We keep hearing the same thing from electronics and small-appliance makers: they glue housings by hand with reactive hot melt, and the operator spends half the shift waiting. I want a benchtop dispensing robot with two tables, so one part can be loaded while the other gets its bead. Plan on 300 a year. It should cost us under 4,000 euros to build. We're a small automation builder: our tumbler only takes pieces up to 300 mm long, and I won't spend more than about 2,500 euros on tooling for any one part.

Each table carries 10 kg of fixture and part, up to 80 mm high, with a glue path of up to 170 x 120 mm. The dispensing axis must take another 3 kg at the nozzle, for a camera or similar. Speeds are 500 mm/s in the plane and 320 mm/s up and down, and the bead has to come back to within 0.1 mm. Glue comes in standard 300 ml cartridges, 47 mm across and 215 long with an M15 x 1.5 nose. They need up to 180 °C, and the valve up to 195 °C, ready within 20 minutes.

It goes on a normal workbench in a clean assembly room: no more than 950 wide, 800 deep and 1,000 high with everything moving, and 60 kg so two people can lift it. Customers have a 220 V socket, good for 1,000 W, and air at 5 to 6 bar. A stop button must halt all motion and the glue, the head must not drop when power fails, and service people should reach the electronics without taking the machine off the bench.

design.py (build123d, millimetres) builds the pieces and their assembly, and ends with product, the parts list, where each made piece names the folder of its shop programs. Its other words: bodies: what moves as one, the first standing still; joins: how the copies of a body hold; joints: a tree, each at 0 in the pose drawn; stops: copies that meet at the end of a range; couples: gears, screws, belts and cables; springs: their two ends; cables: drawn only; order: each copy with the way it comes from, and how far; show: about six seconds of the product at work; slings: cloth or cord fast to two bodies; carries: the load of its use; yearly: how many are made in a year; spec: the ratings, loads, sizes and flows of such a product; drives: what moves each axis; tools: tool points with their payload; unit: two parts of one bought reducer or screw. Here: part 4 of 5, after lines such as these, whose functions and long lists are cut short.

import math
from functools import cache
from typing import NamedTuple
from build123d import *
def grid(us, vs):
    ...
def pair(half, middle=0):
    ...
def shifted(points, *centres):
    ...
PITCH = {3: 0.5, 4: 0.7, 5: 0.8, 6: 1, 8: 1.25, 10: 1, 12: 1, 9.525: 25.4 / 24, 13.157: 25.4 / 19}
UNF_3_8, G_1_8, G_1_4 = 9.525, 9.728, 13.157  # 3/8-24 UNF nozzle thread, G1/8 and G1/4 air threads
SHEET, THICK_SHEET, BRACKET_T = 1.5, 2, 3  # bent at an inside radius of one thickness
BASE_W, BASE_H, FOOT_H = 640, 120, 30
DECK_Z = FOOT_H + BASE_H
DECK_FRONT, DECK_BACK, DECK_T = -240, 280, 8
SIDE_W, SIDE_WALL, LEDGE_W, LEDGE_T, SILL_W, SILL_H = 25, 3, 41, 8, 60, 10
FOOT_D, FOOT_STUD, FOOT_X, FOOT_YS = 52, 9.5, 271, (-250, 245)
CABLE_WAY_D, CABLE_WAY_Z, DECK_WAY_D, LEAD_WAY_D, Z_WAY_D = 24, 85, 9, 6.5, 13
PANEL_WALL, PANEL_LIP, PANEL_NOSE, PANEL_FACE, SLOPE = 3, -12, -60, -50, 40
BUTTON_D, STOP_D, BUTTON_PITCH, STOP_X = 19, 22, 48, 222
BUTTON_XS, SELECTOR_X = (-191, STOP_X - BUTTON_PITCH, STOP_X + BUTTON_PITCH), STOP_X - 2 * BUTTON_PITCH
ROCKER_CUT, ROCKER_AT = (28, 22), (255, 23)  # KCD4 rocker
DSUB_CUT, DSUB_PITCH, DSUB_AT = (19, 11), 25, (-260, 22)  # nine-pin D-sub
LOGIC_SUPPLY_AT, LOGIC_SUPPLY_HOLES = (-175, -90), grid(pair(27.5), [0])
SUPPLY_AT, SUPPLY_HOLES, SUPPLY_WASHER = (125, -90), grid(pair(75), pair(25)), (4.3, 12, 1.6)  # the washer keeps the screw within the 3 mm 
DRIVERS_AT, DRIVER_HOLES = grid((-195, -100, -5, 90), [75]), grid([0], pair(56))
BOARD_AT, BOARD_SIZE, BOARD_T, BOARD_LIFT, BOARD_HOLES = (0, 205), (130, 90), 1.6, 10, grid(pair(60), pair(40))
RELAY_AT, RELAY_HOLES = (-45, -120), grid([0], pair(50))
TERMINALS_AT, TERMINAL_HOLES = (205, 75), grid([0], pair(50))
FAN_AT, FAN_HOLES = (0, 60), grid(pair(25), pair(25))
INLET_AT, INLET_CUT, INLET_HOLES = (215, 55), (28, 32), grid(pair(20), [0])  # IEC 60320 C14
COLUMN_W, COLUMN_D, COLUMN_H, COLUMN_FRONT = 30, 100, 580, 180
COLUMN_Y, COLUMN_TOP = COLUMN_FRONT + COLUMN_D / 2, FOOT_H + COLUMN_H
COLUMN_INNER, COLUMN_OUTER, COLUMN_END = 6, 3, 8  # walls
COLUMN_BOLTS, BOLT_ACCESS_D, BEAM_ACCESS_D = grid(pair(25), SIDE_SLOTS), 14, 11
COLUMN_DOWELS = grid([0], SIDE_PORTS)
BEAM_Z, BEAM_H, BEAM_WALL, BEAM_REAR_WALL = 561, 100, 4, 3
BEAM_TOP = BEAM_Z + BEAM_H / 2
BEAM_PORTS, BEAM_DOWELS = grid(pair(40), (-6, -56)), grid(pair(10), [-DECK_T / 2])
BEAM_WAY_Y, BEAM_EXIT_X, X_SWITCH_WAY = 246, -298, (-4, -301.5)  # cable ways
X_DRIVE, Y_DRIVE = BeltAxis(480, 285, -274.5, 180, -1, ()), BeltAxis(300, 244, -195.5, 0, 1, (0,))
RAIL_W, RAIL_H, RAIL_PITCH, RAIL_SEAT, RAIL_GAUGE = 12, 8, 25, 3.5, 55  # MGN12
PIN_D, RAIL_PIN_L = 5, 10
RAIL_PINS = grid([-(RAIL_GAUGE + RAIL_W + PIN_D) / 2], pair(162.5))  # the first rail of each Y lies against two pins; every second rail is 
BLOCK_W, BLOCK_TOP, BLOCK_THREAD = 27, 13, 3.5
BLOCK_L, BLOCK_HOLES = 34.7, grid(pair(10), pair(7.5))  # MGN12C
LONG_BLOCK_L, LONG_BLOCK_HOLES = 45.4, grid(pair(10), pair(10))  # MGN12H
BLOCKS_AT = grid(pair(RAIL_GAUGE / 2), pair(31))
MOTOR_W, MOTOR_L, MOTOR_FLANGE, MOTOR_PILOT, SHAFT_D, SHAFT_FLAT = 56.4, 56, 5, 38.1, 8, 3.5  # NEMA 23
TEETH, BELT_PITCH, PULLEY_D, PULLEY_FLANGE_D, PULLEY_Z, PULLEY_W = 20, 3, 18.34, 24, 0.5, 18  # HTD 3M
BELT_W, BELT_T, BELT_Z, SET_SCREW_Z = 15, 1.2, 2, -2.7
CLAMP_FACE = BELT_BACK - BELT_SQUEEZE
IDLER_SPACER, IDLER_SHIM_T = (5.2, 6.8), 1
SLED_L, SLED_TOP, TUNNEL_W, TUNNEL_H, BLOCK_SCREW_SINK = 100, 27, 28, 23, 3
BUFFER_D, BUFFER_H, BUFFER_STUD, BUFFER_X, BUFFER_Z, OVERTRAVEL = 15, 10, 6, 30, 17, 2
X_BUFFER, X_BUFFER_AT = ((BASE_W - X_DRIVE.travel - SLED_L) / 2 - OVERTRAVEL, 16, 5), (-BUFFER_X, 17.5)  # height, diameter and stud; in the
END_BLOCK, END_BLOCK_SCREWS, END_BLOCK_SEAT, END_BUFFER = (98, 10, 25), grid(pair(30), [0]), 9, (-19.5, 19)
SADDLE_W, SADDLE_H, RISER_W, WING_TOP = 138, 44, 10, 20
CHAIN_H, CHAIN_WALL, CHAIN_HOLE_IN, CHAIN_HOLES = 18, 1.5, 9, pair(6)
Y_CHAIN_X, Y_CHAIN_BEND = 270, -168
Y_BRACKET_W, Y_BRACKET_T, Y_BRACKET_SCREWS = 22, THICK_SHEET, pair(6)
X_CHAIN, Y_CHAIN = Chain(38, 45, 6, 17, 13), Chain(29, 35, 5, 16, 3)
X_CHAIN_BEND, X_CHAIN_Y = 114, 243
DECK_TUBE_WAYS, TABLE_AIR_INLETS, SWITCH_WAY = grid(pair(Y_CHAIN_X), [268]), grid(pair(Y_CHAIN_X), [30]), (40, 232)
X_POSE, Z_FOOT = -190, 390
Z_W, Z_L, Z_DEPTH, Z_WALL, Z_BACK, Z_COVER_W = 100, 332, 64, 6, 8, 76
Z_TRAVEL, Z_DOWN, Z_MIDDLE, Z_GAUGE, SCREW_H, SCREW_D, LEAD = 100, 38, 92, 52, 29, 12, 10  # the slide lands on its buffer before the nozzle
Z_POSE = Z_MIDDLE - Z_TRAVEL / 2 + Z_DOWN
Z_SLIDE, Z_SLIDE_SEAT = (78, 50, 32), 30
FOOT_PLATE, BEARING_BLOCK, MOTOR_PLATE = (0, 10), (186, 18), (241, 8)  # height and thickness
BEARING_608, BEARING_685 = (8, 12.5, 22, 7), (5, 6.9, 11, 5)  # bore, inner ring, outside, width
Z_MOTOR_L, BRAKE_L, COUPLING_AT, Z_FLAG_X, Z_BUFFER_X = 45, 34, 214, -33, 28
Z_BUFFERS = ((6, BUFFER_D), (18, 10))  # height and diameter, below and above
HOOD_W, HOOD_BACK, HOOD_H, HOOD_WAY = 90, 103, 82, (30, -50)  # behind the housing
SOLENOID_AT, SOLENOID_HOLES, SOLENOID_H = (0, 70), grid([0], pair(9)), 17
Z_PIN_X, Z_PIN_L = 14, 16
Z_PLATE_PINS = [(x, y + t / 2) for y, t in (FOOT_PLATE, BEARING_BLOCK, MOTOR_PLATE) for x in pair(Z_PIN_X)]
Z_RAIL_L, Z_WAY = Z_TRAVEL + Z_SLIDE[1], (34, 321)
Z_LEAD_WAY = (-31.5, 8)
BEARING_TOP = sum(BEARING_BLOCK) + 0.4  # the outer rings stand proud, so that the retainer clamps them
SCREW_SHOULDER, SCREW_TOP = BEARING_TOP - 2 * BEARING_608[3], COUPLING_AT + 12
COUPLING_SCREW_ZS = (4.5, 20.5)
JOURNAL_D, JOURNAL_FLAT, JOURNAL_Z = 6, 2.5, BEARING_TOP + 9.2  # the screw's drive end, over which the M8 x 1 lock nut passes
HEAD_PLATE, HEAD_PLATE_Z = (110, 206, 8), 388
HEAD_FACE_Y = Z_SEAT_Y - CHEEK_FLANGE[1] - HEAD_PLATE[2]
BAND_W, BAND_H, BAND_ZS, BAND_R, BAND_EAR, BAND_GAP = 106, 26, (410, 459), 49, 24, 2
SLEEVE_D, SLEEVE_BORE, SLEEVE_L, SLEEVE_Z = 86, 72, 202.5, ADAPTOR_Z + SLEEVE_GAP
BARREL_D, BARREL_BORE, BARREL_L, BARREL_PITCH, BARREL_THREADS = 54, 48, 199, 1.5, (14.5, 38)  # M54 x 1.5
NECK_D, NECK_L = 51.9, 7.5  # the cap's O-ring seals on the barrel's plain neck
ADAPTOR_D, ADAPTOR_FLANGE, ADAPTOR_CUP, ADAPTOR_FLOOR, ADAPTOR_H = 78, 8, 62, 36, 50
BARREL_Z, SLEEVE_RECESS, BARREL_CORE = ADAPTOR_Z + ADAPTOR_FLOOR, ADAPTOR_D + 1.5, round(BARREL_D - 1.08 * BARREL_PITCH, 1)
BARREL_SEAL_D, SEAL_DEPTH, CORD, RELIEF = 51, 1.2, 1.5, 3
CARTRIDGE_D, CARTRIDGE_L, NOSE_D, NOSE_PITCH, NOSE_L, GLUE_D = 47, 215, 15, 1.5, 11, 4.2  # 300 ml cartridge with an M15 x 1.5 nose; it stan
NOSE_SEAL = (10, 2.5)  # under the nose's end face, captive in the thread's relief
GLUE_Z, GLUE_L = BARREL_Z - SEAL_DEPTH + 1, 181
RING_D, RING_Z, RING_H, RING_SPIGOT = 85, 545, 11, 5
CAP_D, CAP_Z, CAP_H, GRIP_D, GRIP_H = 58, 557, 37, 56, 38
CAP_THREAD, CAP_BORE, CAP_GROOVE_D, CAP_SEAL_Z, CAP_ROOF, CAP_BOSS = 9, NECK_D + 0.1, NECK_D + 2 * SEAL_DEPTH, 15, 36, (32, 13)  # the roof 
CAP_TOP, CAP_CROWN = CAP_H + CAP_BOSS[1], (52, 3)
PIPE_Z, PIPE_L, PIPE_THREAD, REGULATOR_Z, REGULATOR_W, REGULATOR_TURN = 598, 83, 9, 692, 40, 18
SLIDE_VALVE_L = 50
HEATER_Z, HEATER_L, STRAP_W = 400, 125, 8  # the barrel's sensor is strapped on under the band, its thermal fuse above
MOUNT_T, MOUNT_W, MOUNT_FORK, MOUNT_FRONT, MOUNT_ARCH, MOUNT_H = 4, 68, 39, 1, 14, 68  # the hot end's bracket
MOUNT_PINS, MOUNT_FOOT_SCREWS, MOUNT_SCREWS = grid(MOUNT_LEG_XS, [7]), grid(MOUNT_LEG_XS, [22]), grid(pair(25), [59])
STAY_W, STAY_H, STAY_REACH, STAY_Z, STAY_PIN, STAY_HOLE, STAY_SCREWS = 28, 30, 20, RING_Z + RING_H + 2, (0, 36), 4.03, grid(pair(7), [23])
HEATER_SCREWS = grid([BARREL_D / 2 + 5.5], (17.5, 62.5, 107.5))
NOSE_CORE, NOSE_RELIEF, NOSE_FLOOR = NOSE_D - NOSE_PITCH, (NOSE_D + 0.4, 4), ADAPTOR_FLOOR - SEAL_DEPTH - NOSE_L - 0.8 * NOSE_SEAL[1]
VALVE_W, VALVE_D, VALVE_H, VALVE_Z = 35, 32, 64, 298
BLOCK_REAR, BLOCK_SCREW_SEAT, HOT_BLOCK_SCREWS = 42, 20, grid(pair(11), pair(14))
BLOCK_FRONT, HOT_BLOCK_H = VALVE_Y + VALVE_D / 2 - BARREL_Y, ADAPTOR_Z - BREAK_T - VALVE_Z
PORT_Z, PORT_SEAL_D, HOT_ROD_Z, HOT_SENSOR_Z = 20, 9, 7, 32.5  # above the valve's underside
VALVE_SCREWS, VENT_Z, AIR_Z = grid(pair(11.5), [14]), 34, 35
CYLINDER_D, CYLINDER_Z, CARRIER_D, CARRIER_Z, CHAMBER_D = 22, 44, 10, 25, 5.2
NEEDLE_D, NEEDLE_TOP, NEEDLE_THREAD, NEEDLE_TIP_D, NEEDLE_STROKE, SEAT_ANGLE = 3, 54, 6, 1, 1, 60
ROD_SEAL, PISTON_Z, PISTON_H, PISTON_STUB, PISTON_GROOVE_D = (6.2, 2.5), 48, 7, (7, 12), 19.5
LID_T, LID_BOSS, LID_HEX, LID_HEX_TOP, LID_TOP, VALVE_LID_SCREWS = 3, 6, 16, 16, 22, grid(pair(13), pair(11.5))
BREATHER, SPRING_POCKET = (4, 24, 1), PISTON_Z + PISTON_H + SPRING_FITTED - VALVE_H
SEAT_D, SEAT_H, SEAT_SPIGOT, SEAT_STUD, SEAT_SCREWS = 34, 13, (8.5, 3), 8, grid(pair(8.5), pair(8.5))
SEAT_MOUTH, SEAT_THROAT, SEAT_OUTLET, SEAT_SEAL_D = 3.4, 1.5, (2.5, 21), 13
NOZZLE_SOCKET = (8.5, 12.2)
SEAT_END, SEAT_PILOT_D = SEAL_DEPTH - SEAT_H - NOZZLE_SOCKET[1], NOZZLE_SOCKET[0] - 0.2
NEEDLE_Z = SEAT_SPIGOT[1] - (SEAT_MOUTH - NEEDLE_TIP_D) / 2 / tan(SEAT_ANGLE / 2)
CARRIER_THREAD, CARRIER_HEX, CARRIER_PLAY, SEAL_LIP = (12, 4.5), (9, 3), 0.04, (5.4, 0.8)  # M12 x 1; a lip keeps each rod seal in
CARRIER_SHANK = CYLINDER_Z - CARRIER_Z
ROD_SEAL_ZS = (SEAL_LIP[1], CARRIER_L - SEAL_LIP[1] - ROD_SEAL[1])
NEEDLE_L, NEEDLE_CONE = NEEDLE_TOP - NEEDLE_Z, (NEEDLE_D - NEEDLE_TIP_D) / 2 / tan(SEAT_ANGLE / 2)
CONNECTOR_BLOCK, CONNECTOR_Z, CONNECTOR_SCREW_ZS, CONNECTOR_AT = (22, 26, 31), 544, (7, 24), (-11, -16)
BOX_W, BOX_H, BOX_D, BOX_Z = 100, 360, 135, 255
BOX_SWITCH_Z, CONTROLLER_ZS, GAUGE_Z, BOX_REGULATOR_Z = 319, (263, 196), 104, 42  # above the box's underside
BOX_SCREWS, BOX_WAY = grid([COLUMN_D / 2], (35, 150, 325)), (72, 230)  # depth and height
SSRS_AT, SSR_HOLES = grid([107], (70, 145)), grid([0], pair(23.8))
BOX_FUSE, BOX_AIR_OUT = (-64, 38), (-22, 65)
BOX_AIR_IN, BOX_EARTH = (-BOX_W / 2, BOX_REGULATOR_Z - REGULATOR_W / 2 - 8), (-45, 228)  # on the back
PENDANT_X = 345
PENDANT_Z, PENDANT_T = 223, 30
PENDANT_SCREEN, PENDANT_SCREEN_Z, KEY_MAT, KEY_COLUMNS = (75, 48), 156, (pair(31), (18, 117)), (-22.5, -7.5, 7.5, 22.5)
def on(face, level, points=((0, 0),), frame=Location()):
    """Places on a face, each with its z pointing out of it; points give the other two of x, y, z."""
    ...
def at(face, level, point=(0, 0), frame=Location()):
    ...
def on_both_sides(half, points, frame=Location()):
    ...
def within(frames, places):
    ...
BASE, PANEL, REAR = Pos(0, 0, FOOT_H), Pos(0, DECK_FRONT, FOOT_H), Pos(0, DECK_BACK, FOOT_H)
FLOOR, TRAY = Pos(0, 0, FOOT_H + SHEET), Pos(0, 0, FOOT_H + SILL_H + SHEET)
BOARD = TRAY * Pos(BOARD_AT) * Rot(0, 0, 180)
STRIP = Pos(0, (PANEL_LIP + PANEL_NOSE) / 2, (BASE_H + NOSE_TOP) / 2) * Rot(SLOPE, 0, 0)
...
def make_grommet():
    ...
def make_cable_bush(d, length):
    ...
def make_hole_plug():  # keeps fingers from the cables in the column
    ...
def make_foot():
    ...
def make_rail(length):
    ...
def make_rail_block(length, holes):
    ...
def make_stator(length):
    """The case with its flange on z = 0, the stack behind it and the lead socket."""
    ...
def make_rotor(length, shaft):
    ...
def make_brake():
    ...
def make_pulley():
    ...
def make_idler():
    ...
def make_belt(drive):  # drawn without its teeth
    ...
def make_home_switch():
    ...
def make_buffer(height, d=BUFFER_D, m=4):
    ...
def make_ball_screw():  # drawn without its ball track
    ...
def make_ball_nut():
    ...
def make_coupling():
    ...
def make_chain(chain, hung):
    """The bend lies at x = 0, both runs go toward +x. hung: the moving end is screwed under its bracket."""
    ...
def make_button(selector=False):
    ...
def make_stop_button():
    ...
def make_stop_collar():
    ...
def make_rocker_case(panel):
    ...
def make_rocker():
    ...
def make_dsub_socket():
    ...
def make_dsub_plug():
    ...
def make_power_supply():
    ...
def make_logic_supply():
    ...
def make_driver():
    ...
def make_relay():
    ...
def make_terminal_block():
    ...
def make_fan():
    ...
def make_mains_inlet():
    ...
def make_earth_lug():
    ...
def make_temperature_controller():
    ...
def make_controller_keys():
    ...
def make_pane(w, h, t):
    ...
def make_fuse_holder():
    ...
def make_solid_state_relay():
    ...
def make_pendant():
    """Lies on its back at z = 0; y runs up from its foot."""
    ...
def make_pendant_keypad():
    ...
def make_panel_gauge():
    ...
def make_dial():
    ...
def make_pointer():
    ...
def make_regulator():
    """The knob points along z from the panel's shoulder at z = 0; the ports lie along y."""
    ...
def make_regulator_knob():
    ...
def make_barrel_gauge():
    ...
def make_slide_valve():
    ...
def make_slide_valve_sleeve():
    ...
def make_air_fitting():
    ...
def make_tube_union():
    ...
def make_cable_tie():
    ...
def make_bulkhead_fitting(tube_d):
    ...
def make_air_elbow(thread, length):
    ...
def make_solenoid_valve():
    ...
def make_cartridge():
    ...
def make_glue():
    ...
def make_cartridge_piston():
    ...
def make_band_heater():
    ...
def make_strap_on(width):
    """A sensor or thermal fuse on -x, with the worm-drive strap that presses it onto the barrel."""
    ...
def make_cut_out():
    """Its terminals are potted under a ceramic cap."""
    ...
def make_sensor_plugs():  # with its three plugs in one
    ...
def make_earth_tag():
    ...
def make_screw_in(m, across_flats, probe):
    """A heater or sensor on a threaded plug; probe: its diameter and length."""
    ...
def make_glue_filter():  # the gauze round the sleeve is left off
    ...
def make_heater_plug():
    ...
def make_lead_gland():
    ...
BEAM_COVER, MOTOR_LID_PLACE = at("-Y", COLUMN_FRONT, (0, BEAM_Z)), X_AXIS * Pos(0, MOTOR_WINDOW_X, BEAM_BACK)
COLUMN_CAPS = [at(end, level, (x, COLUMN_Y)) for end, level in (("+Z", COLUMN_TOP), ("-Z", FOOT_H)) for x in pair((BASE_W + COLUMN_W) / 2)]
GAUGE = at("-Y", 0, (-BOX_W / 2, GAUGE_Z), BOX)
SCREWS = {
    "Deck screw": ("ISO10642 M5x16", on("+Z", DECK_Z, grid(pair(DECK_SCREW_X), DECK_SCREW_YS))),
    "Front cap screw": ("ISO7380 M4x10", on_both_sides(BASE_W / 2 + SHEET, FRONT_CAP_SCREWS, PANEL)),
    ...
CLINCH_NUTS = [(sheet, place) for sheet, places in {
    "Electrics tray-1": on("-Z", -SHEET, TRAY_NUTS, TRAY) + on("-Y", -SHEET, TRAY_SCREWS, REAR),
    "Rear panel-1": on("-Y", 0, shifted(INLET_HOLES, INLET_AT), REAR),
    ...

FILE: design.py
BUSHES = {  # hole, length, the walls that hold them and their places
    "Long cable bush": (CABLE_WAY_D, SIDE_W + COLUMN_INNER, ["Left side-1"], on("+X", SIDE_W - BASE_W / 2, [(COLUMN_Y, CABLE_WAY_Z)])),
    "Cable bush": (CABLE_WAY_D, COLUMN_INNER, ["Left column-1", "Beam-1", "Left column-1"],
                   on("+X", -BASE_W / 2, [(BEAM_WAY_Y, BEAM_Z)]) + on("+Z", BEAM_TOP, [(BEAM_EXIT_X, X_CHAIN_Y)]) + on("-X", -SHEET, [BOX_WAY], BOX)),
    "Deck bush": (DECK_WAY_D, DECK_T, ["Deck-1"] * 4, within(Y_AXES, on("+Z", 0, [SWITCH_WAY])) + on("+Z", DECK_Z, DECK_TUBE_WAYS)),
    "Housing bush": (Z_WAY_D, Z_BACK, ["Z housing-1"] * 2, on("-Z", -Z_BACK, grid(pair(Z_WAY[0]), [Z_WAY[1]]), Z_AXIS)),
    "Lead bush": (LEAD_WAY_D, DECK_T, ["Beam-1", "Z motor plate-1"], on("+Z", 0, [X_SWITCH_WAY], X_AXIS) + on("-Z", MOTOR_PLATE[0], [Z_LEAD_WAY], SPINDLE)),
    "Long lead bush": (LEAD_WAY_D, BEARING_BLOCK[1], ["Z bearing block-1"], on("+Z", sum(BEARING_BLOCK), [Z_LEAD_WAY], SPINDLE)),
}


def screws(name):
    standard, places = SCREWS[name]
    return each(places, make_screw(standard))


def bushes(name):
    d, length, _, places = BUSHES[name]
    return each(places, make_cable_bush(d, length))


def each(places, piece):
    return [place * piece for place in places]

if __name__ == "__main__":
    motors = within(PULLEYS, [Pos(0, 0, -DECK_T)])
    idler_bearings = within(IDLERS, [Pos(0, 0, PULLEY_Z), Pos(0, 0, PULLEY_Z + PULLEY_W - BEARING_685[3])])
    screw_bearings = [SPINDLE * Pos(0, 0, z) for z in (FOOT_PLATE[1] - BEARING_608[3], SCREW_SHOULDER, SCREW_SHOULDER + BEARING_608[3])]
    strip = PANEL * STRIP
    rockers = [at("-Y", PANEL_FACE, ROCKER_AT, PANEL), at("-Y", 0, (-BOX_W / 2, BOX_SWITCH_Z), BOX)]
    controllers = on("-Y", 0, grid([-BOX_W / 2], CONTROLLER_ZS), BOX)
    panel_fittings = on("+Z", BOX_H, [BOX_AIR_OUT], BOX) + on("+Y", BOX_D, [BOX_AIR_IN], BOX) + on("+Y", SHEET, TABLE_AIR_INLETS, REAR) + on("+Z", BOX_H, [BOX_FUSE], BOX)
    pendant = at("-Y", COLUMN_FRONT - THICK_SHEET, (PENDANT_X, PENDANT_Z))
    slide_valve = BARREL * Pos(0, 0, REGULATOR_Z + REGULATOR_W / 2)
    port_seals = [HOT_BLOCK * Pos(0, 0, HOT_BLOCK_H - SEAL_DEPTH / 2), at("-Y", BLOCK_FRONT + SEAL_DEPTH / 2, (0, PORT_Z), HOT_BLOCK),
                  ADAPTOR * Pos(0, 0, SEAL_DEPTH / 2), VALVE * Pos(0, 0, CARRIER_Z - SEAL_DEPTH / 2)]
    assembly = Compound(children=[
        BASE * Pos(-BASE_W / 2, 0) * make_left_side(),  # Left side-1
        BASE * Pos(BASE_W / 2, 0) * make_right_side(),  # Right side-1
        Pos(0, 0, DECK_Z) * make_deck(),  # Deck-1
        PANEL * make_front_panel(),  # Front panel-1
        *each([PANEL * Pos(-BASE_W / 2 - SHEET, 0), PANEL * Pos(BASE_W / 2, 0)], make_front_cap()),  # Front cap
        FLOOR * make_floor(),  # Floor-1
        TRAY * make_electrics_tray(),  # Electrics tray-1
        REAR * make_rear_panel(),  # Rear panel-1
        *each(on("+Z", 0, grid(pair(FOOT_X), FOOT_YS)), make_foot()),  # Foot
        *each(on("+Z", 0, grid(pair(FOOT_X), FOOT_YS)), tube(10, FOOT_D - 1, 5)),  # Foot pad
        *each(on("+Z", 0, grid(BUTTON_XS, [0]), strip), make_button()),  # Push button
        strip * Pos(SELECTOR_X, 0) * make_button(selector=True),  # Selector switch-1
        *each(on("-Z", -PANEL_WALL, grid((*BUTTON_XS, SELECTOR_X), [0]), strip), make_nut(BUTTON_D, 22, 3)),  # Button nut
        strip * Pos(STOP_X, 0) * make_stop_button(),  # Emergency stop button-1
        strip * Pos(STOP_X, 0) * make_stop_collar(),  # Stop collar-1
        at("-Z", -PANEL_WALL, (STOP_X, 0), strip) * make_nut(STOP_D, 27, 5),  # Stop nut-1
        rockers[0] * make_rocker_case(PANEL_WALL),  # Mains switch-1
        rockers[1] * make_rocker_case(SHEET),  # Heat switch-1
        rockers[0] * make_rocker(),  # Mains rocker-1
        rockers[1] * make_rocker(),  # Heat rocker-1
        DSUB * make_dsub_socket(),  # Pendant socket-1
        *each(on("+Z", 1, grid(pair(DSUB_PITCH / 2), [0]), DSUB), make_post(5, 5)),  # Jack post
        DSUB * make_dsub_plug(),  # Pendant plug-1
        TRAY * Pos(SUPPLY_AT) * make_power_supply(),  # Power supply-1
        TRAY * Pos(LOGIC_SUPPLY_AT) * make_logic_supply(),  # Logic supply-1
        *each(on("+Z", 0, DRIVERS_AT, TRAY), make_driver()),  # Stepper driver
        TRAY * Pos(RELAY_AT) * make_relay(),  # Stop relay-1
        TRAY * Pos(TERMINALS_AT) * make_terminal_block(),  # Terminal block-1
        *each(on("+Z", 0, shifted(BOARD_HOLES, BOARD_AT), TRAY), make_post(BOARD_LIFT, 4)),  # Board spacer
        BOARD * Pos(0, 0, BOARD_LIFT) * make_controller_board(),  # Controller board-1
        at("-Y", 0, FAN_AT, REAR) * make_fan(),  # Fan-1
        at("+Y", SHEET, INLET_AT, REAR) * make_mains_inlet(),  # Mains inlet-1
        *each(EARTH_LUGS, make_earth_lug()),  # Earth lug
        *each(within([EARTH_LUGS[k] for k in (0, 1, 3)], on("+Z", 0.8)), make_nut(4, 7, 3.2)),  # Earth nut
        COLUMNS[0] * make_left_column(),  # Left column-1
        COLUMNS[1] * make_right_column(),  # Right column-1
        *each(on_both_sides(BASE_W / 2 - 6, COLUMN_DOWELS, Pos(0, COLUMN_Y, FOOT_H)), make_dowel()),  # Column dowel
        *each([at(face, end, X_BUFFER_AT, X_AXIS) for face, end in zip(("+Y", "-Y"), pair(BASE_W / 2))], make_buffer(*X_BUFFER)),  # X buffer
        *each(on_both_sides(BASE_W / 2 - 4, COLUMN_BOLTS, Pos(0, COLUMN_Y, FOOT_H)), make_t_nut()),  # Slot nut
        *bushes("Long cable bush"),  # Long cable bush
        *bushes("Cable bush"),  # Cable bush
        *bushes("Deck bush"),  # Deck bush
        *bushes("Housing bush"),  # Housing bush
        *bushes("Lead bush"),  # Lead bush
        *bushes("Long lead bush"),  # Long lead bush
        *each([place for _, place in CLINCH_NUTS], make_clinch_nut()),  # Clinch nut
        *each(on("-Z", -SHEET, shifted(SUPPLY_HOLES, SUPPLY_AT), TRAY), tube(*SUPPLY_WASHER)),  # Supply washer
        *each(COLUMN_CAPS, make_column_cap()),  # Column cap
        *each(on_both_sides(BASE_W / 2 + COLUMN_W, COLUMN_BOLTS, Pos(0, COLUMN_Y, FOOT_H)), make_hole_plug()),  # Hole plug
        X_AXIS * make_beam(),  # Beam-1
        *each(on("-Y", 6 - BASE_W / 2, BEAM_DOWELS, X_AXIS) + on("+Y", BASE_W / 2 - 6, BEAM_DOWELS, X_AXIS), make_dowel()),  # Beam dowel
        BEAM_COVER * make_beam_cover(),  # Beam cover-1
        MOTOR_LID_PLACE * make_motor_lid(),  # Motor lid-1
        *each(within(Y_AXES, on("+Z", -DECK_T, RAIL_PINS)), make_dowel(PIN_D, RAIL_PIN_L)),  # Rail dowel
        *each(within(Y_AXES, on("+Z", 0, grid(pair(RAIL_GAUGE / 2), [0]))), make_rail(Y_DRIVE.travel + SLED_L)),  # Y rail
        *each(on("+Z", 0, grid(pair(RAIL_GAUGE / 2), [0]), X_AXIS), make_rail(X_DRIVE.travel + SLED_L)),  # X rail
        *each(on("+Z", 0, grid(pair(Z_GAUGE / 2), [Z_MIDDLE]), Z_AXIS), make_rail(Z_RAIL_L)),  # Z rail
        *each(within(SLEDS[:2], on("+Z", 0, BLOCKS_AT)), make_rail_block(BLOCK_L, BLOCK_HOLES)),  # Y rail block
        *each(on("+Z", 0, BLOCKS_AT, SLEDS[2]), make_rail_block(BLOCK_L, BLOCK_HOLES)),  # X rail block
        *each(on("+Z", 0, grid(pair(Z_GAUGE / 2), [0]), Z_SLED), make_rail_block(LONG_BLOCK_L, LONG_BLOCK_HOLES)),  # Z rail block
        *each(motors, make_stator(MOTOR_L)),  # Motor stator
        *each(motors, make_rotor(MOTOR_L, 24)),  # Motor rotor
        *each(PULLEYS, make_pulley()),  # Pulley
        *each(IDLERS, make_tensioner()),  # Tensioner
        *each(IDLERS, make_idler()),  # Idler
        *each(idler_bearings, make_inner_ring(BEARING_685)),  # Idler bearing inner
        *each(idler_bearings, make_outer_ring(BEARING_685)),  # Idler bearing outer
        *each(within(IDLERS, [Pos(0, 0, PULLEY_Z + BEARING_685[3])]), tube(*IDLER_SPACER, PULLEY_W - 2 * BEARING_685[3])),  # Idler spacer
        *each(within(IDLERS, [Pos(0, 0, PULLEY_Z + PULLEY_W)]), tube(*IDLER_SPACER, IDLER_SHIM_T)),  # Idler shim
        *each(Y_AXES, make_belt(Y_DRIVE)),  # Y belt
        X_AXIS * make_belt(X_DRIVE),  # X belt-1
        *each(SLEDS, make_belt_clamp()),  # Belt clamp
        *each(within(SLEDS, [Pos(CLAMP_FACE, 0)]), make_clamp_plate()),  # Clamp plate
        *each(FLAGS, make_home_flag()),  # Home flag
        *each(SWITCHES, make_home_switch()),  # Home switch
        *each(STOP_BLOCKS, make_stop_block()),  # Stop block
        *each(BUFFERS, make_buffer(BUFFER_H)),  # Buffer
        *each(SLEDS[:2], make_saddle()),  # Saddle
        *each(within(SLEDS[:2], [Pos(0, 0, SADDLE_H)]), make_table()),  # Table
        *each(Y_AXES, make_y_cover()),  # Y cover
        *each(Y_ENDS, make_y_end_block()),  # Y end block
        *each(within(Y_AXES, on("+Z", 0, grid(pair((END_BLOCK[0] + THICK_SHEET) / 2), [0]))), make_y_guard()),  # Y guard
        *each(Y_ENDS, make_y_end_plate()),  # Y end plate
        *each(Y_BRACKETS, make_y_chain_bracket()),  # Y chain bracket
        *each([Pos(x, Y_CHAIN_BEND, DECK_Z) * Rot(0, 0, 90) for x in pair(Y_CHAIN_X)], make_chain(Y_CHAIN, hung=True)),  # Y drag chain
        *each(within(SCREWS["Y chain screw"][1], on("-Z", -Y_BRACKET_T - CHAIN_WALL)), make_nut(3, 5.5, 2.4)),  # Y chain nut
        Pos(X_CHAIN_BEND, X_CHAIN_Y, BEAM_TOP) * Rot(0, 0, 180) * make_chain(X_CHAIN, hung=False),  # X drag chain-1
        SLEDS[2] * make_x_carriage(),  # X carriage-1
        Z_AXIS * make_z_housing(),  # Z housing-1
        Z_AXIS * Pos(0, 0, Z_DEPTH) * make_z_cover(),  # Z cover-1
        HOOD * make_z_hood(),  # Z hood-1
        at("-X", -HOOD_W / 2, HOOD_WAY, HOOD) * make_grommet(),  # Grommet-1
        X_BRACKET * make_x_chain_bracket(),  # X chain bracket-1
        at("-Z", -BRACKET_T, SOLENOID_AT, X_BRACKET) * make_solenoid_valve(),  # Solenoid valve-1
        SPINDLE * make_z_foot_plate(),  # Z foot plate-1
        *each(on("+Z", -Z_BACK, Z_PLATE_PINS, Z_AXIS), make_dowel(PIN_D, Z_PIN_L)),  # Z plate dowel
        SPINDLE * Pos(0, 0, BEARING_BLOCK[0]) * make_z_bearing_block(),  # Z bearing block-1
        SPINDLE * Pos(0, 0, BEARING_TOP) * make_bearing_retainer(),  # Bearing retainer-1
        SPINDLE * Pos(0, 0, MOTOR_PLATE[0]) * make_z_motor_plate(),  # Z motor plate-1
        SPINDLE * Pos(Z_BUFFER_X, 0, FOOT_PLATE[1]) * make_buffer(*Z_BUFFERS[0]),  # Z buffer-1
        at("-Z", BEARING_BLOCK[0], (Z_BUFFER_X, 0), SPINDLE) * make_buffer(*Z_BUFFERS[1]),  # Z top buffer-1
        *each(screw_bearings, make_inner_ring(BEARING_608)),  # Screw bearing inner
        *each(screw_bearings, make_outer_ring(BEARING_608)),  # Screw bearing outer
        SPINDLE * make_ball_screw(),  # Ball screw-1
        SPINDLE * Pos(0, 0, Z_POSE + Z_SLIDE[1] / 2) * make_ball_nut(),  # Ball nut-1
        SPINDLE * Pos(0, 0, BEARING_TOP) * make_nut(SHAFT_D, 13, 9, (11.5, 4)),  # Bearing lock nut-1
        SPINDLE * Pos(0, 0, COUPLING_AT) * make_coupling(),  # Coupling-1
        Z_MOTOR * make_stator(Z_MOTOR_L),  # Z motor stator-1
        Z_MOTOR * make_rotor(Z_MOTOR_L, 21),  # Z motor rotor-1
        Z_MOTOR * Pos(0, 0, -Z_MOTOR_L) * make_brake(),  # Z brake-1
        Z_SLED * make_z_slide(),  # Z slide-1
        Z_SLED * make_left_cheek(),  # Left cheek-1
        Z_SLED * make_right_cheek(),  # Right cheek-1
        at("-Y", HEAD_FACE_Y, (X_POSE, HEAD_PLATE_Z)) * make_head_plate(),  # Head plate-1
        *each([BARREL * Pos(0, 0, z) for z in BAND_ZS], make_clamp_saddle()),  # Clamp saddle
        *each([BARREL * Pos(0, 0, z) for z in BAND_ZS], make_clamp_strap()),  # Clamp strap
        ADAPTOR * make_hot_end_bracket(),  # Hot end bracket-1
        STAY * make_barrel_stay(),  # Barrel stay-1
        *each(on("+Z", -MOUNT_T, MOUNT_PINS, ADAPTOR) + on("+Z", RING_Z + RING_H - 6, [STAY_PIN], BARREL), make_dowel()),  # Head dowel
        LEAD_SIDE * Pos(0, 0, SLEEVE_Z) * make_insulating_sleeve(),  # Insulating sleeve-1
        ADAPTOR * make_outlet_adaptor(),  # Outlet adaptor-1
        BARREL * Pos(0, 0, BARREL_Z) * make_barrel(),  # Barrel-1
        BARREL * Pos(0, 0, HEATER_Z) * make_band_heater(),  # Band heater-1
        BARREL_SENSOR * make_strap_on(6),  # Barrel sensor-1
        BARREL_FUSE * make_strap_on(14),  # Thermal fuse-1
        BARREL * Pos(0, 0, RING_Z) * make_top_ring(),  # Top ring-1
        BARREL * Pos(0, 0, BARREL_Z - SEAL_DEPTH) * make_cartridge(),  # Cartridge-1
        BARREL * Pos(0, 0, GLUE_Z) * make_glue(),  # Glue-1
        BARREL * Pos(0, 0, GLUE_Z + GLUE_L) * make_cartridge_piston(),  # Cartridge piston-1
        ADAPTOR * Pos(0, 0, NOSE_FLOOR + 0.4 * NOSE_SEAL[1]) * make_o_ring(*NOSE_SEAL),  # Nose seal-1
        BARREL * Pos(0, 0, BARREL_Z - SEAL_DEPTH / 2) * make_o_ring(BARREL_BORE),  # Barrel seal-1
        BARREL * Pos(0, 0, CAP_Z + CAP_SEAL_Z) * make_o_ring(CAP_BORE - 0.5),  # Cap seal-1
        BARREL * Pos(0, 0, CAP_Z) * make_barrel_cap(),  # Barrel cap-1
        BARREL * Pos(0, 0, CAP_Z + CAP_H) * make_cap_grip(),  # Cap grip-1
        BARREL * Pos(0, 0, PIPE_Z) * tube(6, G_1_4, PIPE_L),  # Air pipe-1
        *each(REGULATORS, make_regulator()),  # Regulator
        *each(REGULATORS, make_regulator_knob()),  # Regulator knob
        *each([REGULATORS[0] * Pos(0, 0, SHEET), REGULATORS[1]], tube(28, 37, 6)),  # Regulator ring
        at("+X", 20, (0, -26), REGULATORS[1]) * make_barrel_gauge(),  # Barrel gauge-1
        slide_valve * make_slide_valve(),  # Slide valve-1
        slide_valve * make_slide_valve_sleeve(),  # Slide valve sleeve-1
        *each([slide_valve * Pos(0, 0, SLIDE_VALVE_L), REGULATOR_OUTLET], make_air_fitting()),  # Air fitting
        CONNECTOR * make_connector_block(),  # Connector block-1
        UNION * make_tube_union(),  # Tube union-1
        BUNDLE * Rot(0, 0, 70) * make_cable_tie(),  # Cable tie-1
        at("+Z", CONNECTOR_BLOCK[2], CONNECTOR_AT, CONNECTOR) * make_heater_plug(),  # Barrel plug-1
        GLAND * make_earth_tag(),  # Earth tag-1
        GLAND * Pos(0, 0, 0.5) * make_lead_gland(),  # Lead gland-1
        SENSOR_PLUGS * make_sensor_plugs(),  # Sensor plug-1
        HOT_BLOCK * Pos(0, 0, HOT_BLOCK_H) * make_heat_break(),  # Heat break-1
        CUT_OUT * make_cut_out(),  # Thermal cut-out-1
        HOT_BLOCK * make_heated_block(),  # Heated block-1
        *each(port_seals, make_o_ring(PORT_SEAL_D - 2 * CORD)),  # Port seal
        at("+Y", BLOCK_REAR, (0, HOT_ROD_Z), HOT_BLOCK) * make_screw_in(8, 10, (6.7, 62)),  # Cartridge heater-1
        at("+Y", BLOCK_REAR, (0, PORT_Z), HOT_BLOCK) * make_glue_filter(),  # Glue filter-1
        at("+Y", BLOCK_REAR, (0, HOT_SENSOR_Z), HOT_BLOCK) * make_screw_in(6, 8, (3, 10)),  # Temperature sensor-1
        VALVE * make_valve_body(),  # Valve body-1
        VALVE * Pos(0, 0, CARRIER_Z) * make_seal_carrier(),  # Seal carrier-1
        *each([VALVE * Pos(0, 0, CARRIER_Z + z) for z in ROD_SEAL_ZS], tube(NEEDLE_D - 0.3, ROD_SEAL[0] + 0.2, ROD_SEAL[1])),  # Rod seal
        VALVE * Pos(0, 0, NEEDLE_Z) * make_needle(),  # Needle-1
        VALVE * Pos(0, 0, PISTON_Z) * make_piston(),  # Piston-1
        VALVE * Pos(0, 0, PISTON_Z + PISTON_H / 2) * make_o_ring(PISTON_GROOVE_D),  # Piston seal-1
        VALVE * Pos(0, 0, PISTON_Z + PISTON_H) * make_valve_spring(),  # Valve spring-1
        VALVE * Pos(0, 0, VALVE_H) * make_valve_cover(),  # Valve cover-1
        VALVE * Pos(0, 0, VALVE_H + LID_TOP) * make_nut(5, 8, 5, (12, 1.2)),  # Stroke lock nut-1
        VALVE * make_valve_seat(),  # Valve seat-1
        VALVE * Pos(0, 0, SEAL_DEPTH / 2) * make_o_ring(SEAT_SEAL_D - 2 * CORD),  # Seat seal-1
        VALVE * Pos(0, 0, SEAT_END - SEAL_DEPTH / 2) * make_o_ring(NOZZLE_SOCKET[0] - 2 * CORD),  # Nozzle seal-1
        VALVE * Pos(0, 0, -SEAT_H) * make_nozzle(),  # Nozzle-1
        at("-X", -VALVE_W / 2, (0, AIR_Z), VALVE) * Rot(0, 0, 180) * make_air_elbow(5, 5),  # Air elbow-1
        INLET_ELBOW * make_air_elbow(G_1_4, 8),  # Inlet elbow-1
        GAUGE_ELBOW * make_air_elbow(G_1_8, 7),  # Gauge elbow-1
        BOX * make_control_box(),  # Control box-1
        BOX * Pos(-BOX_W, 0) * make_box_lid(),  # Box lid-1
        *each(controllers, make_temperature_controller()),  # Temperature controller
        *each(controllers, make_controller_keys()),  # Controller keys
        *each(within(controllers, on("+Z", 7.2, grid([-1], (13, 0)))), make_pane(30, 10, 0.5)),  # Controller display
        *each(on("-X", -SHEET, SSRS_AT, BOX), make_solid_state_relay()),  # Solid state relay
        GAUGE * make_panel_gauge(),  # Panel gauge-1
        GAUGE * make_dial(),  # Gauge dial-1
        GAUGE * Rot(0, 0, 135) * make_pointer(),  # Gauge pointer-1
        *each(panel_fittings[:2], make_bulkhead_fitting(6)),  # Bulkhead fitting
        *each(panel_fittings[2:4], make_bulkhead_fitting(4)),  # Table air inlet
        panel_fittings[-1] * make_fuse_holder(),  # Fuse holder-1
        *each(within(panel_fittings, on("-Z", -SHEET)), make_nut(12, 14, 4)),  # Bulkhead nut
        HOOK * make_pendant_hook(),  # Pendant hook-1
        pendant * make_pendant(),  # Pendant-1
        pendant * Pos(0, PENDANT_SCREEN_Z, PENDANT_T - 2) * make_pane(*PENDANT_SCREEN, 1),  # Pendant screen-1
        pendant * make_pendant_keypad(),  # Pendant keypad-1
        *screws("Deck screw"),  # Deck screw
        *screws("Front cap screw"),  # Front cap screw
        *screws("Floor screw"),  # Floor screw
        *screws("Rear panel screw"),  # Rear panel screw
        *screws("Drawer screw"),  # Drawer screw
        *screws("Fan screw"),  # Fan screw
        *screws("Inlet screw"),  # Inlet screw
        *screws("Earth stud"),  # Earth stud
        *screws("Frame earth screw"),  # Frame earth screw
        *screws("Head earth screw"),  # Head earth screw
        *screws("Supply screw"),  # Supply screw
        *screws("Logic supply screw"),  # Logic supply screw
        *screws("Tray screw"),  # Tray screw
        *screws("Board screw"),  # Board screw
        *screws("Column bolt"),  # Column bolt
        *screws("Beam bolt"),  # Beam bolt
        *screws("Column cap screw"),  # Column cap screw
        *screws("Beam cover screw"),  # Beam cover screw
        *screws("Motor lid screw"),  # Motor lid screw
        *screws("Y rail screw"),  # Y rail screw
        *screws("X rail screw"),  # X rail screw
        *screws("Z rail screw"),  # Z rail screw
        *screws("Block screw"),  # Block screw
        *screws("Motor screw"),  # Motor screw
        *screws("Pulley set screw"),  # Pulley set screw
        *screws("Tensioner screw"),  # Tensioner screw
        *screws("Idler axle screw"),  # Idler axle screw
        *screws("Belt clamp screw"),  # Belt clamp screw
        *screws("Clamp plate screw"),  # Clamp plate screw
        *screws("Flag screw"),  # Flag screw
        *screws("Home switch screw"),  # Home switch screw
        *screws("Stop block screw"),  # Stop block screw
        *screws("End block screw"),  # End block screw
        *screws("End plate screw"),  # End plate screw
        *screws("Guard screw"),  # Guard screw
        *screws("Y cover screw"),  # Y cover screw
        *screws("Table screw"),  # Table screw
        *screws("Y bracket screw"),  # Y bracket screw
        *screws("Y chain screw"),  # Y chain screw
        *screws("Chain anchor screw"),  # Chain anchor screw
        *screws("X chain screw"),  # X chain screw
        *screws("X bracket screw"),  # X bracket screw
        *screws("Solenoid screw"),  # Solenoid screw
        *screws("Z housing screw"),  # Z housing screw
        *screws("Z plate screw"),  # Z plate screw
        *screws("Retainer screw"),  # Retainer screw
        *screws("Coupling set screw"),  # Coupling set screw
        *screws("Z cover screw"),  # Z cover screw
        *screws("Hood screw"),  # Hood screw
        *screws("Z block screw"),  # Z block screw
        *screws("Nut flange screw"),  # Nut flange screw
        *screws("Cheek screw"),  # Cheek screw
        *screws("Head plate screw"),  # Head plate screw
        *screws("Hot end bracket screw"),  # Hot end bracket screw
        *screws("Adaptor screw"),  # Adaptor screw
        *screws("Stay screw"),  # Stay screw
        *screws("Barrel set screw"),  # Barrel set screw
        *screws("Sensor plug screw"),  # Sensor plug screw
        *screws("Clamp saddle screw"),  # Clamp saddle screw
        *screws("Clamp strap screw"),  # Clamp strap screw
        *screws("Band heater screw"),  # Band heater screw
        *screws("Grip screw"),  # Grip screw
        *screws("Connector block screw"),  # Connector block screw
        *screws("Heated block screw"),  # Heated block screw
        *screws("Valve screw"),  # Valve screw
        *screws("Valve cover screw"),  # Valve cover screw
        *screws("Seat screw"),  # Seat screw
        *screws("Stroke screw"),  # Stroke screw
        *screws("Box screw"),  # Box screw
        *screws("Relay screw"),  # Relay screw
        *screws("Gauge screw"),  # Gauge screw
        *screws("Box lid screw"),  # Box lid screw
        *screws("Hook screw"),  # Hook screw
    ])


# ---------------------------------------------------------------- Pieces
PROFILE, PLATE, BENT, STEEL, STAINLESS = "aluminium 6063-T6", "aluminium 6061-T6", "aluminium 5052-H32", "steel DC01", "stainless steel 304"
SILVER, BLACK, GREY = "anodised aluminium", "#2c333b anodised", "#c9ccd2 paint"


def made(name, material, finish, **more):
    return {name: {"folder": name.lower().replace(" ", "_"), "material": material, "finish": finish, **more}}


def bought(name, what, material, finish=None, grams=None, threads=None, **more):
    entry = {"bought": what, "material": material, "finish": finish, "grams": grams, "threads": threads, **more}
    return {name: {key: value for key, value in entry.items() if value is not None}}

def thread(male, d, pitch, places, length):
    """Threads that run from each place down its own z."""
    return [{"male": male, "d": d, "pitch": pitch, "from": tuple(p.position), "to": tuple((p * Pos(0, 0, -length)).position)} for p in places]


def outside(d, pitch, top, length):
    return thread(True, d, pitch, on("+Z", top), length)


def inside(d, pitch, top, length, points=((0, 0),)):
    return thread(False, d, pitch, on("+Z", top, points), length)


def guide(axis, kind, length, grams, holes=BLOCK_HOLES):
    what = f"MGN12 profile rail {length} mm with {kind} blocks"
    return bought(f"{axis} rail", what, "bearing steel 100Cr6", "steel") | bought(f"{axis} rail block", what, "bearing steel 100Cr6", "steel", grams, inside(3, 0.5, BLOCK_TOP, BLOCK_THREAD, holes))


STEPPER, Z_STEPPER = "stepper motor NEMA 23, 1.2 N m, 3 A", "stepper motor NEMA 23, 0.9 N m, 3 A, with spring-applied 24 V brake 1 N m"
BALL_SCREW, REGULATOR, PENDANT = "ball screw SFS1210, 12 mm, lead 10", "relieving air regulator, 40 mm body, G1/4, 0 to 7 bar", "teach pendant, 3.5 inch, RS-232, 24 V 2 W"
CONTROLLER, PANEL_GAUGE, SLIDE_VALVE = "PID temperature controller 1/16 DIN, 220 V 3 W", "panel pressure gauge 40 mm, 10 bar, push-in port for 6 mm tube", "hand slide valve HSV-08, G1/4"
FOOT, MAINS_SWITCH, HEAT_SWITCH = "machine foot 52 mm, M8", "rocker switch KCD4, two poles, 250 V 16 A, for 3 mm panels", "rocker switch KCD4, two poles, 250 V 16 A"
CARTRIDGE, G_PITCH, G_1_8_PITCH, UNF_PITCH = "hot melt glue cartridge 300 ml", PITCH[G_1_4], 25.4 / 28, PITCH[UNF_3_8]

PIECES = [
    *[made(name, PROFILE, SILVER) for name in ("Left side", "Right side", "Front panel", "Left column", "Right column", "Beam", "Saddle", "Y cover", "X carriage", "Z housing", "Left cheek", "Right cheek")],
    *[made(name, PLATE, SILVER) for name in ("Deck", "Table", "Y end block", "Stop block", "Tensioner", "Belt clamp", "Z foot plate", "Z bearing block", "Z motor plate", "Z slide", "Head plate", "Heated block")],
    *[made(name, BENT, SILVER) for name in ("Front cap", "Floor", "Column cap", "Beam cover", "Motor lid", "Y guard", "Z cover", "Z hood")],
    *[made(name, STEEL, GREY) for name in ("Rear panel", "Control box", "Box lid")],
    *[made(name, STAINLESS, "stainless steel") for name in ("Y end plate", "Y chain bracket", "X chain bracket", "Clamp plate", "Home flag", "Bearing retainer", "Pendant hook", "Valve spring")],
    *[made(name, PLATE, BLACK) for name in ("Clamp saddle", "Clamp strap")],
    *[made(name, "PTFE", "white plastic") for name in ("Insulating sleeve", "Cap grip")],
    made("Barrel", PLATE, BLACK, threads=outside(BARREL_D, BARREL_PITCH, BARREL_THREADS[0], BARREL_THREADS[0]) + outside(BARREL_D, BARREL_PITCH, BARREL_L - NECK_L, BARREL_THREADS[1] - NECK_L)),
    made("Outlet adaptor", PLATE, SILVER, threads=inside(BARREL_D, BARREL_PITCH, ADAPTOR_H, ADAPTOR_H - ADAPTOR_FLOOR - RELIEF)
         + inside(NOSE_D, NOSE_PITCH, ADAPTOR_FLOOR - SEAL_DEPTH, ADAPTOR_FLOOR - SEAL_DEPTH - NOSE_FLOOR - NOSE_RELIEF[1])),
    made("Top ring", PLATE, BLACK, threads=inside(BARREL_D, BARREL_PITCH, RING_H, RING_H + RING_SPIGOT)),
    made("Barrel cap", PLATE, BLACK, threads=inside(BARREL_D, BARREL_PITCH, CAP_THREAD, CAP_THREAD) + inside(G_1_4, G_PITCH, CAP_TOP, CAP_TOP - CAP_ROOF)),
    made("Valve cover", PLATE, SILVER, threads=inside(5, PITCH[5], LID_TOP, LID_TOP - SPRING_POCKET)),
    made("Connector block", "phenolic laminate", "#d0925a plastic"),
    made("Valve body", "stainless steel 303", "stainless steel"),
    made("Seal carrier", "brass C360", "brass", threads=outside(CARRIER_THREAD[0], 1, CARRIER_SHANK, CARRIER_THREAD[1])),
    made("Needle", "stainless steel 420", "stainless steel", threads=outside(NEEDLE_D, 0.5, NEEDLE_L, NEEDLE_THREAD)),
    made("Piston", "brass C360", "brass", threads=inside(NEEDLE_D, 0.5, NEEDLE_THREAD + 1, NEEDLE_THREAD + 1)),
    made("Valve seat", "brass C360", "brass", threads=outside(UNF_3_8, UNF_PITCH, -SEAT_H - 2, SEAT_STUD - 2)),
    made("Nozzle", "brass C360", "brass", threads=inside(UNF_3_8, UNF_PITCH, 0, SEAT_STUD + 2)),
    made("Controller board", "FR4", "green plastic"),
    made("Electrics tray", "galvanised steel DX51D", "zinc steel"),
    *[made(name, STAINLESS, "stainless steel") for name in ("Hot end bracket", "Barrel stay", "Heat break")],
    guide("X", "MGN12C", X_DRIVE.travel + SLED_L, 34), guide("Y", "MGN12C", Y_DRIVE.travel + SLED_L, 34), guide("Z", "MGN12H", Z_RAIL_L, 54, LONG_BLOCK_HOLES),
    bought("Motor stator", STEPPER, "steel", "black paint", 520), bought("Motor rotor", STEPPER, "steel", "steel", 200),
    bought("Z motor stator", Z_STEPPER, "steel", "black paint", 400), bought("Z motor rotor", Z_STEPPER, "steel", "steel", 150), bought("Z brake", Z_STEPPER, "steel", "zinc steel", 330),
    bought("Pulley", "timing pulley HTD 3M, 20 teeth, bore 8", "aluminium", threads=thread(False, 3, 0.5, on("+X", 10, [(0, SET_SCREW_Z)]), 6)),
    bought("Idler", "toothed idler HTD 3M, 20 teeth, for two 685 bearings", "aluminium"),
    {name: {"bought": "BEARING 685"} for name in ("Idler bearing inner", "Idler bearing outer")},
    {name: {"bought": "BEARING 608"} for name in ("Screw bearing inner", "Screw bearing outer")},
    bought("Idler spacer", "spacer tube 5.2 x 6.8 x 8", "steel"), bought("Idler shim", "spacer ring 5.2 x 6.8 x 1", "steel"),
    bought("Y belt", "toothed belt HTD 3M, 3 mm pitch, 15 mm wide, 939 long", "rubber", "black rubber"),
    bought("X belt", "toothed belt HTD 3M, 3 mm pitch, 15 mm wide, 1179 long", "rubber", "black rubber"),
    bought("Home switch", "slotted optical home switch, 5 mm gap, 24 V", "PC", "black plastic", 4),
    *[bought(name, f"polyurethane buffer {d} x {height}, 90 Shore A, on an M4 stud", "TPU", "black rubber", 3, outside(4, 0.7, 0, BUFFER_STUD))
      for name, (height, d) in zip(("Buffer", "Z buffer", "Z top buffer"), ((BUFFER_H, BUFFER_D), *Z_BUFFERS))],
    bought("X buffer", "polyurethane buffer 16 x 28, 90 Shore A, on an M5 stud", "TPU", "black rubber", 9, outside(5, 0.8, 0, BUFFER_STUD)),
    bought("Ball screw", BALL_SCREW, "bearing steel 100Cr6", "steel", threads=outside(SHAFT_D, 1, JOURNAL_Z, 11)),
    bought("Ball nut", BALL_SCREW, "bearing steel 100Cr6", "steel"),
    bought("Bearing lock nut", "self-locking bearing nut M8 x 1", "steel", "blackened steel", threads=inside(SHAFT_D, 1, 9, 9)),
    bought("Coupling", "bellows coupling 20 x 25, bores 6 and 8", "aluminium", grams=16, threads=thread(False, 3, 0.5, on("-Y", -10, grid([0], COUPLING_SCREW_ZS)), 6)),
    bought("Y drag chain", "nylon drag chain 15 x 26, R35, 24 links", "PA6", "#2a2f36 plastic", flexible=True),
    bought("X drag chain", "nylon drag chain 15 x 35, R45, 36 links", "PA6", "#2a2f36 plastic", flexible=True),
    {"Y chain nut": {"bought": "ISO4032 M3"}, "Earth nut": {"bought": "ISO4032 M4"}, "Rail dowel": {"bought": f"ISO2338 {PIN_D}x{RAIL_PIN_L}"}, "Z plate dowel": {"bought": f"ISO2338 {PIN_D}x{Z_PIN_L}"}},
    {name: {"bought": "ISO2338 4x12"} for name in ("Beam dowel", "Column dowel", "Head dowel")},
    bought("Slot nut", "T-slot nut M8 for slot 8, with a sprung ball that keeps its place", "steel", "zinc steel", threads=inside(8, 1.25, 2, 9)),
    bought("Foot", FOOT, "steel", "chrome", 110, outside(8, 1.25, FOOT_H + FOOT_STUD, FOOT_STUD)), bought("Foot pad", FOOT, "rubber", "black rubber"),
    bought("Push button", "steel push button 19 mm, 24 V", "stainless steel 304", "chrome", 22, outside(BUTTON_D, 1, 0, 16)),
    bought("Selector switch", "steel selector switch 19 mm, 24 V", "stainless steel 304", "chrome", 25, outside(BUTTON_D, 1, 0, 16)),
    bought("Button nut", "panel nut M19 x 1", "brass", "chrome", threads=inside(BUTTON_D, 1, 3, 3)),
    bought("Emergency stop button", "emergency stop button 22 mm, two NC contacts, 24 V 5 A", "PC", "#d0142c plastic", 40, outside(STOP_D, 1, 2, 18)),
    bought("Stop collar", "guard collar for a 22 mm stop button", "ABS", "#f59a32 plastic"),
    bought("Stop nut", "panel nut M22 x 1", "brass", "chrome", threads=inside(STOP_D, 1, 5, 5)),
    bought("Mains switch", MAINS_SWITCH, "PA6 V0", "black plastic", 14), bought("Mains rocker", MAINS_SWITCH, "PC V0", "#b8141e plastic"),
    bought("Heat switch", HEAT_SWITCH, "PA6 V0", "black plastic", 14), bought("Heat rocker", HEAT_SWITCH, "PC V0", "#b8141e plastic"),
    bought("Pendant socket", "D-sub socket, nine pins", "steel", "zinc steel", 7),
    bought("Jack post", "D-sub jack post M3", "brass", "chrome", threads=outside(3, 0.5, 0, 5) + inside(3, 0.5, 5, 4)),
    bought("Pendant plug", "moulded D-sub plug with thumb screws, nine pins", "PVC", "#f07828 plastic", 25, thread(True, 3, 0.5, on("+Z", 6, grid(pair(DSUB_PITCH / 2), [0])), 3)),
    bought("Power supply", "enclosed power supply LRS-350-48, 220 V to 48 V 350 W, set to 45 V", "aluminium", "aluminium", 760, thread(False, 4, 0.7, on("-Z", 0, SUPPLY_HOLES), 6)),
    bought("Logic supply", "enclosed power supply LRS-35-24, 220 V to 24 V 35 W", "aluminium", "aluminium", 230, thread(False, 3, 0.5, on("-Z", 0, LOGIC_SUPPLY_HOLES), 5)),
    bought("Stepper driver", "microstep driver DM542, 20 to 50 V, 4.2 A", "aluminium", "black paint", 230),
    bought("Stop relay", "two-channel safety relay with monitored reset, 24 V 2 W, force-guided contacts: at once one doubled NO and one NC, 0.2 s later two doubled NO 250 V 8 A", "PBT-GF30 V0", "#e8c020 plastic", 190),
    bought("Terminal block", "shrouded terminal block, eight ways, 250 V 15 A", "PA6 V0", "grey plastic", 55),
    bought("Board spacer", "hex spacer M3 x 10, male and female", "brass", threads=outside(3, 0.5, 0, 4) + inside(3, 0.5, BOARD_LIFT, 6)),
    bought("Fan", "fan 60 x 15, 24 V 2 W, with M4 inserts", "PBT-GF30", "black plastic", 45, inside(4, 0.7, 15, 15, FAN_HOLES)),
    bought("Mains inlet", "IEC C14 inlet with filter and 6.3 A fuse, 250 V", "PA6 V0", "black plastic", 55),
    bought("Earth lug", "toothed earth ring terminal M4", "copper", "tin"),
    bought("Hole plug", "rubber blanking plug for a 14 mm hole", "rubber", "black rubber"),
    bought("Grommet", "rubber grommet for a 26 mm hole", "rubber", "black rubber"),
    *[bought(name, f"rubber sleeve grommet {d} x {length}", "rubber", "black rubber") for name, (d, length, _, _) in BUSHES.items()],
    bought("Clinch nut", "self-clinching nut S-M3-2, knurled", "steel", "zinc steel", threads=inside(3, 0.5, 1.5, 2.9)),
    bought("Supply washer", "washer DIN 7349 M4", "steel", "zinc steel"),
    bought("Solenoid valve", "3/2 solenoid air valve, normally shut, 24 V 3 W, on a base with a through port, for 6 mm tube", "aluminium", "aluminium", 90),
    bought("Band heater", "mica band heater 54 x 125, 220 V 300 W, with axial glass-fibre leads", "stainless steel 304", "stainless steel", 220, thread(False, 3, 0.5, on("-X", -5, HEATER_SCREWS), 4)),
    bought("Cartridge heater", "screw-in cartridge heater M8, 220 V 200 W, with glass-fibre leads and a swivel nut", "stainless steel 304", "stainless steel", 18, outside(8, 1.25, 0, 8)),
    bought("Temperature sensor", "screw-in Pt100 temperature sensor M6", "stainless steel 304", "stainless steel", threads=outside(6, 1, 0, 8)),
    bought("Barrel sensor", "Pt100 surface temperature sensor on a worm-drive pipe clip 54 mm, 250 C", "stainless steel 304", "stainless steel", 14),
    bought("Thermal fuse", "sleeved thermal fuse 216 C, 250 V 10 A, on a worm-drive pipe clip 54 mm", "stainless steel 304", "stainless steel", 15),
    bought("Thermal cut-out", "ceramic bimetal thermal cut-out KSD301 on an M4 stud, 230 C, 250 V 10 A, manual reset, with potted glass-fibre leads", "ceramic", "white plastic", 8, outside(4, 0.7, 0, 6)),
    bought("Sensor plug", "two-way M8 sensor distributor with three keyed screw-lock plugs, 30 V", "PBT-GF30", "black plastic", 25),
    bought("Earth tag", "earth tag for an M12 gland", "brass", "tin"),
    bought("Glue filter", "screen filter on a socket plug M10 x 1 with FKM seal", "stainless steel 304", "stainless steel", 14, outside(10, 1, 0, 8)),
    bought("Cartridge", CARTRIDGE, "aluminium", threads=outside(NOSE_D, NOSE_PITCH, 0, NOSE_L)),
    bought("Cartridge piston", CARTRIDGE, "aluminium"), bought("Glue", CARTRIDGE, "hot melt adhesive", "#e8d8a0 plastic", 320),
    *[bought(name, f"ORING {bore:g}x{CORD}", "rubber FKM") for name, bore in (("Cap seal", CAP_BORE - 0.5), ("Barrel seal", BARREL_BORE), ("Port seal", PORT_SEAL_D - 2 * CORD), ("Seat seal", SEAT_SEAL_D - 2 * CORD), ("Piston seal", PISTON_GROOVE_D),
      ("Nozzle seal", NOZZLE_SOCKET[0] - 2 * CORD))],
    bought("Nose seal", f"ORING {NOSE_SEAL[0]}x{NOSE_SEAL[1]}", "rubber FKM"),
    bought("Rod seal", "U-cup rod seal 3 x 6.2 x 2.5", "rubber FKM", "black rubber"),  # drawn as a plain ring
    bought("Stroke lock nut", "flange nut DIN 6923 M5", "stainless steel 304", "stainless steel", threads=inside(5, 0.8, 5, 5)),
    bought("Air pipe", f"pipe nipple G1/4 x {PIPE_L}", "stainless steel 304", "chrome", threads=outside(G_1_4, G_PITCH, PIPE_THREAD, PIPE_THREAD) + outside(G_1_4, G_PITCH, PIPE_L, PIPE_THREAD)),
    bought("Regulator", REGULATOR, "aluminium", "#30363c paint", 150, outside(28, 1.5, 9, 9) + thread(False, G_1_8, G_1_8_PITCH, on("+X", 18, [(0, -26)]), 9)
           + thread(False, G_1_4, G_PITCH, on("+Y", REGULATOR_W / 2, [(0, -26)]) + on("-Y", -REGULATOR_W / 2, [(0, -26)]), 11)),
    bought("Regulator knob", REGULATOR, "acetal (POM)", "#24282e plastic", 12),
    bought("Regulator ring", "panel ring nut M28 x 1.5", "acetal (POM)", "#d62440 plastic", threads=inside(28, 1.5, 6, 6)),
    bought("Barrel gauge", "pressure gauge 40 mm, 10 bar, back entry G1/8", "steel", "#24282e paint", 55, outside(G_1_8, G_1_8_PITCH, 0, 10)),
    bought("Slide valve", SLIDE_VALVE, "brass", "chrome", 55, outside(G_1_4, G_PITCH, 0, PIPE_THREAD) + inside(G_1_4, G_PITCH, SLIDE_VALVE_L, 11)),
    bought("Slide valve sleeve", SLIDE_VALVE, "aluminium", "#0c84c8 paint"),
    bought("Air fitting", "push-in fitting G1/4 for 6 mm tube", "brass", "brass", threads=outside(G_1_4, G_PITCH, 0, 8)),
    bought("Tube union", "push-in straight union for 6 mm tube", "brass", "brass"),
    bought("Cable tie", "nylon cable tie 3.6 x 100", "PA6", "white plastic"),
    bought("Air elbow", "all-metal elbow M5 for 6 mm PTFE tube, FKM seals, 200 C", "brass", "chrome", threads=outside(5, 0.8, 0, 5)),
    bought("Inlet elbow", "push-in elbow G1/4 for 6 mm tube", "brass", "chrome", threads=outside(G_1_4, G_PITCH, 0, 8)),
    bought("Gauge elbow", "push-in elbow G1/8 for 6 mm tube", "brass", "chrome", threads=outside(G_1_8, G_1_8_PITCH, 0, 7)),
    *[bought(name, f"push-in bulkhead union for {d} mm tube", "brass", "brass", threads=outside(12, 1, 0, 16)) for name, d in (("Bulkhead fitting", 6), ("Table air inlet", 4))],
    bought("Fuse holder", "panel fuse holder with 3.15 A fuse, 250 V", "PBT-GF30 V0", "black plastic", 6, outside(12, 1, 0, 12)),
    bought("Bulkhead nut", "panel nut M12 x 1", "brass", "chrome", threads=inside(12, 1, 4, 4)),
    bought("Barrel plug", "M12 power connector, S-coded, three poles and a leading earth bonded to the shell, with cable clamp, 630 V 12 A", "zinc", "chrome", 18, outside(12, 1, 0, 8)),
    bought("Lead gland", "cable gland M12 x 1", "brass", "chrome", threads=outside(12, 1, 0, 6)),
    bought("Temperature controller", CONTROLLER, "PC-ABS V0", "#1e252c plastic", 130), bought("Controller keys", CONTROLLER, "PC", "#d8c8bc plastic"), bought("Controller display", CONTROLLER, "PC", "#66727a plastic"),
    bought("Solid state relay", "solid state relay with cover, 220 V 10 A", "PBT-GF30 V0", "black plastic", 90),
    bought("Panel gauge", PANEL_GAUGE, "steel", "chrome", 75), bought("Gauge dial", PANEL_GAUGE, "aluminium", "#e2e8f4 paint"), bought("Gauge pointer", PANEL_GAUGE, "aluminium", "black paint"),
    bought("Pendant", PENDANT, "ABS", "black plastic", 320), bought("Pendant screen", PENDANT, "PC", "#8a888c plastic"), bought("Pendant keypad", PENDANT, "silicone", "#d6e8f2 plastic"),
    {name: {"bought": standard, "finish": "zinc steel"} for name, (standard, _) in SCREWS.items()},
    bought("Stroke screw", "socket cap screw M5 x 55, class 12.9, nickel-plated, threaded to the head", "steel", "chrome", threads=outside(5, 0.8, 0, 55)),
]


# ---------------------------------------------------------------- What moves as one
def one(*names):
    return [f"{name}-1" for name in names]


def some(name, count, k=0):
    """The k-th set of so many copies."""
    return [f"{name}-{k * count + i + 1}" for i in range(count)]


def every(*names):
    return [copy for name in names for copy in some(name, len(SCREWS[name][1]))]


def sled_copies(k):
    return [f"Belt clamp-{k + 1}", f"Clamp plate-{k + 1}", f"Home flag-{k + 1}", *some("Block screw", 16, k), *some("Belt clamp screw", 2, k), *some("Clamp plate screw", 2, k), *some("Flag screw", 2, k)]


AXIS_NAMES, SLED_NAMES, BELTS = ("y1", "y2", "x"), ("left table", "right table", "carriage"), ("Y belt-1", "Y belt-2", "X belt-1")
Z_SLIDE_COPIES = [*one("Z slide", "Ball nut", "Left cheek", "Right cheek"), *some("Z rail block", 2), "Home flag-4", *some("Flag screw", 2, 3), *every("Z block screw", "Nut flange screw", "Cheek screw")]
BODIES = {
    "frame": ["Deck-1"],
    **{SLED_NAMES[k]: [f"Saddle-{k + 1}", f"Table-{k + 1}", f"Y chain bracket-{k + 1}", *some("Y rail block", 4, k), *some("Table screw", 4, k), *some("Y bracket screw", 2, k),
                       *some("Y chain screw", 2, k), *some("Y chain nut", 2, k), *sled_copies(k)] for k in (0, 1)},
    "carriage": [*one("X carriage", "Z housing", "Z cover", "Z hood", "Grommet", "X chain bracket", "Solenoid valve", "Z foot plate", "Z bearing block", "Bearing retainer", "Z motor plate", "Z buffer", "Z motor stator", "Z brake"),
                 *some("X rail block", 4), *some("Z rail", 2), *some("Screw bearing outer", 3), "Z top buffer-1", "Home switch-4", *some("Home switch screw", 2, 3), *some("Motor screw", 4, 3), *sled_copies(2),
                 *some("Housing bush", 2), *some("Z plate dowel", 6), "Lead bush-2", "Long lead bush-1", "Earth lug-6", "Frame earth screw-2", *[f"Clinch nut-{k + 1}" for k, (sheet, _) in enumerate(CLINCH_NUTS) if sheet == "Z hood-1"],
                 *every("Z rail screw", "X chain screw", "X bracket screw", "Solenoid screw", "Z housing screw", "Z plate screw", "Retainer screw", "Z cover screw", "Hood screw")],
    "head": [*Z_SLIDE_COPIES, *one("Head plate", "Insulating sleeve", "Outlet adaptor", "Barrel", "Band heater", "Top ring", "Cartridge", "Glue", "Cartridge piston", "Nose seal", "Barrel cap", "Cap grip",
                  "Air pipe", "Barrel gauge", "Slide valve", "Slide valve sleeve", "Air fitting", "Connector block", "Barrel plug", "Lead gland", "Heated block", "Cartridge heater", "Glue filter", "Valve body", "Seal carrier",
                  "Valve spring", "Valve cover", "Stroke lock nut", "Valve seat", "Seat seal", "Nozzle seal", "Nozzle", "Air elbow", "Hot end bracket", "Barrel stay", "Heat break",
                  "Barrel seal", "Cap seal", "Temperature sensor", "Barrel sensor", "Thermal fuse", "Thermal cut-out", "Sensor plug", "Earth tag", "Tube union", "Cable tie"), "Earth lug-3", *some("Head dowel", 3), *some("Port seal", 4),
             *[copy for name in ("Clamp saddle", "Clamp strap", "Rod seal") for copy in some(name, 2)],
             "Regulator-2", "Regulator knob-2", "Regulator ring-2",
             *every("Head plate screw", "Clamp saddle screw", "Clamp strap screw", "Band heater screw", "Grip screw", "Connector block screw", "Heated block screw", "Valve screw",
                    "Valve cover screw", "Seat screw", "Stroke screw", "Head earth screw", "Hot end bracket screw", "Adaptor screw", "Stay screw", "Barrel set screw", "Sensor plug screw")],
    "needle": one("Needle", "Piston", "Piston seal"),
    "z rotor": [*one("Z motor rotor", "Coupling", "Ball screw", "Bearing lock nut"), *some("Screw bearing inner", 3), *every("Coupling set screw")],
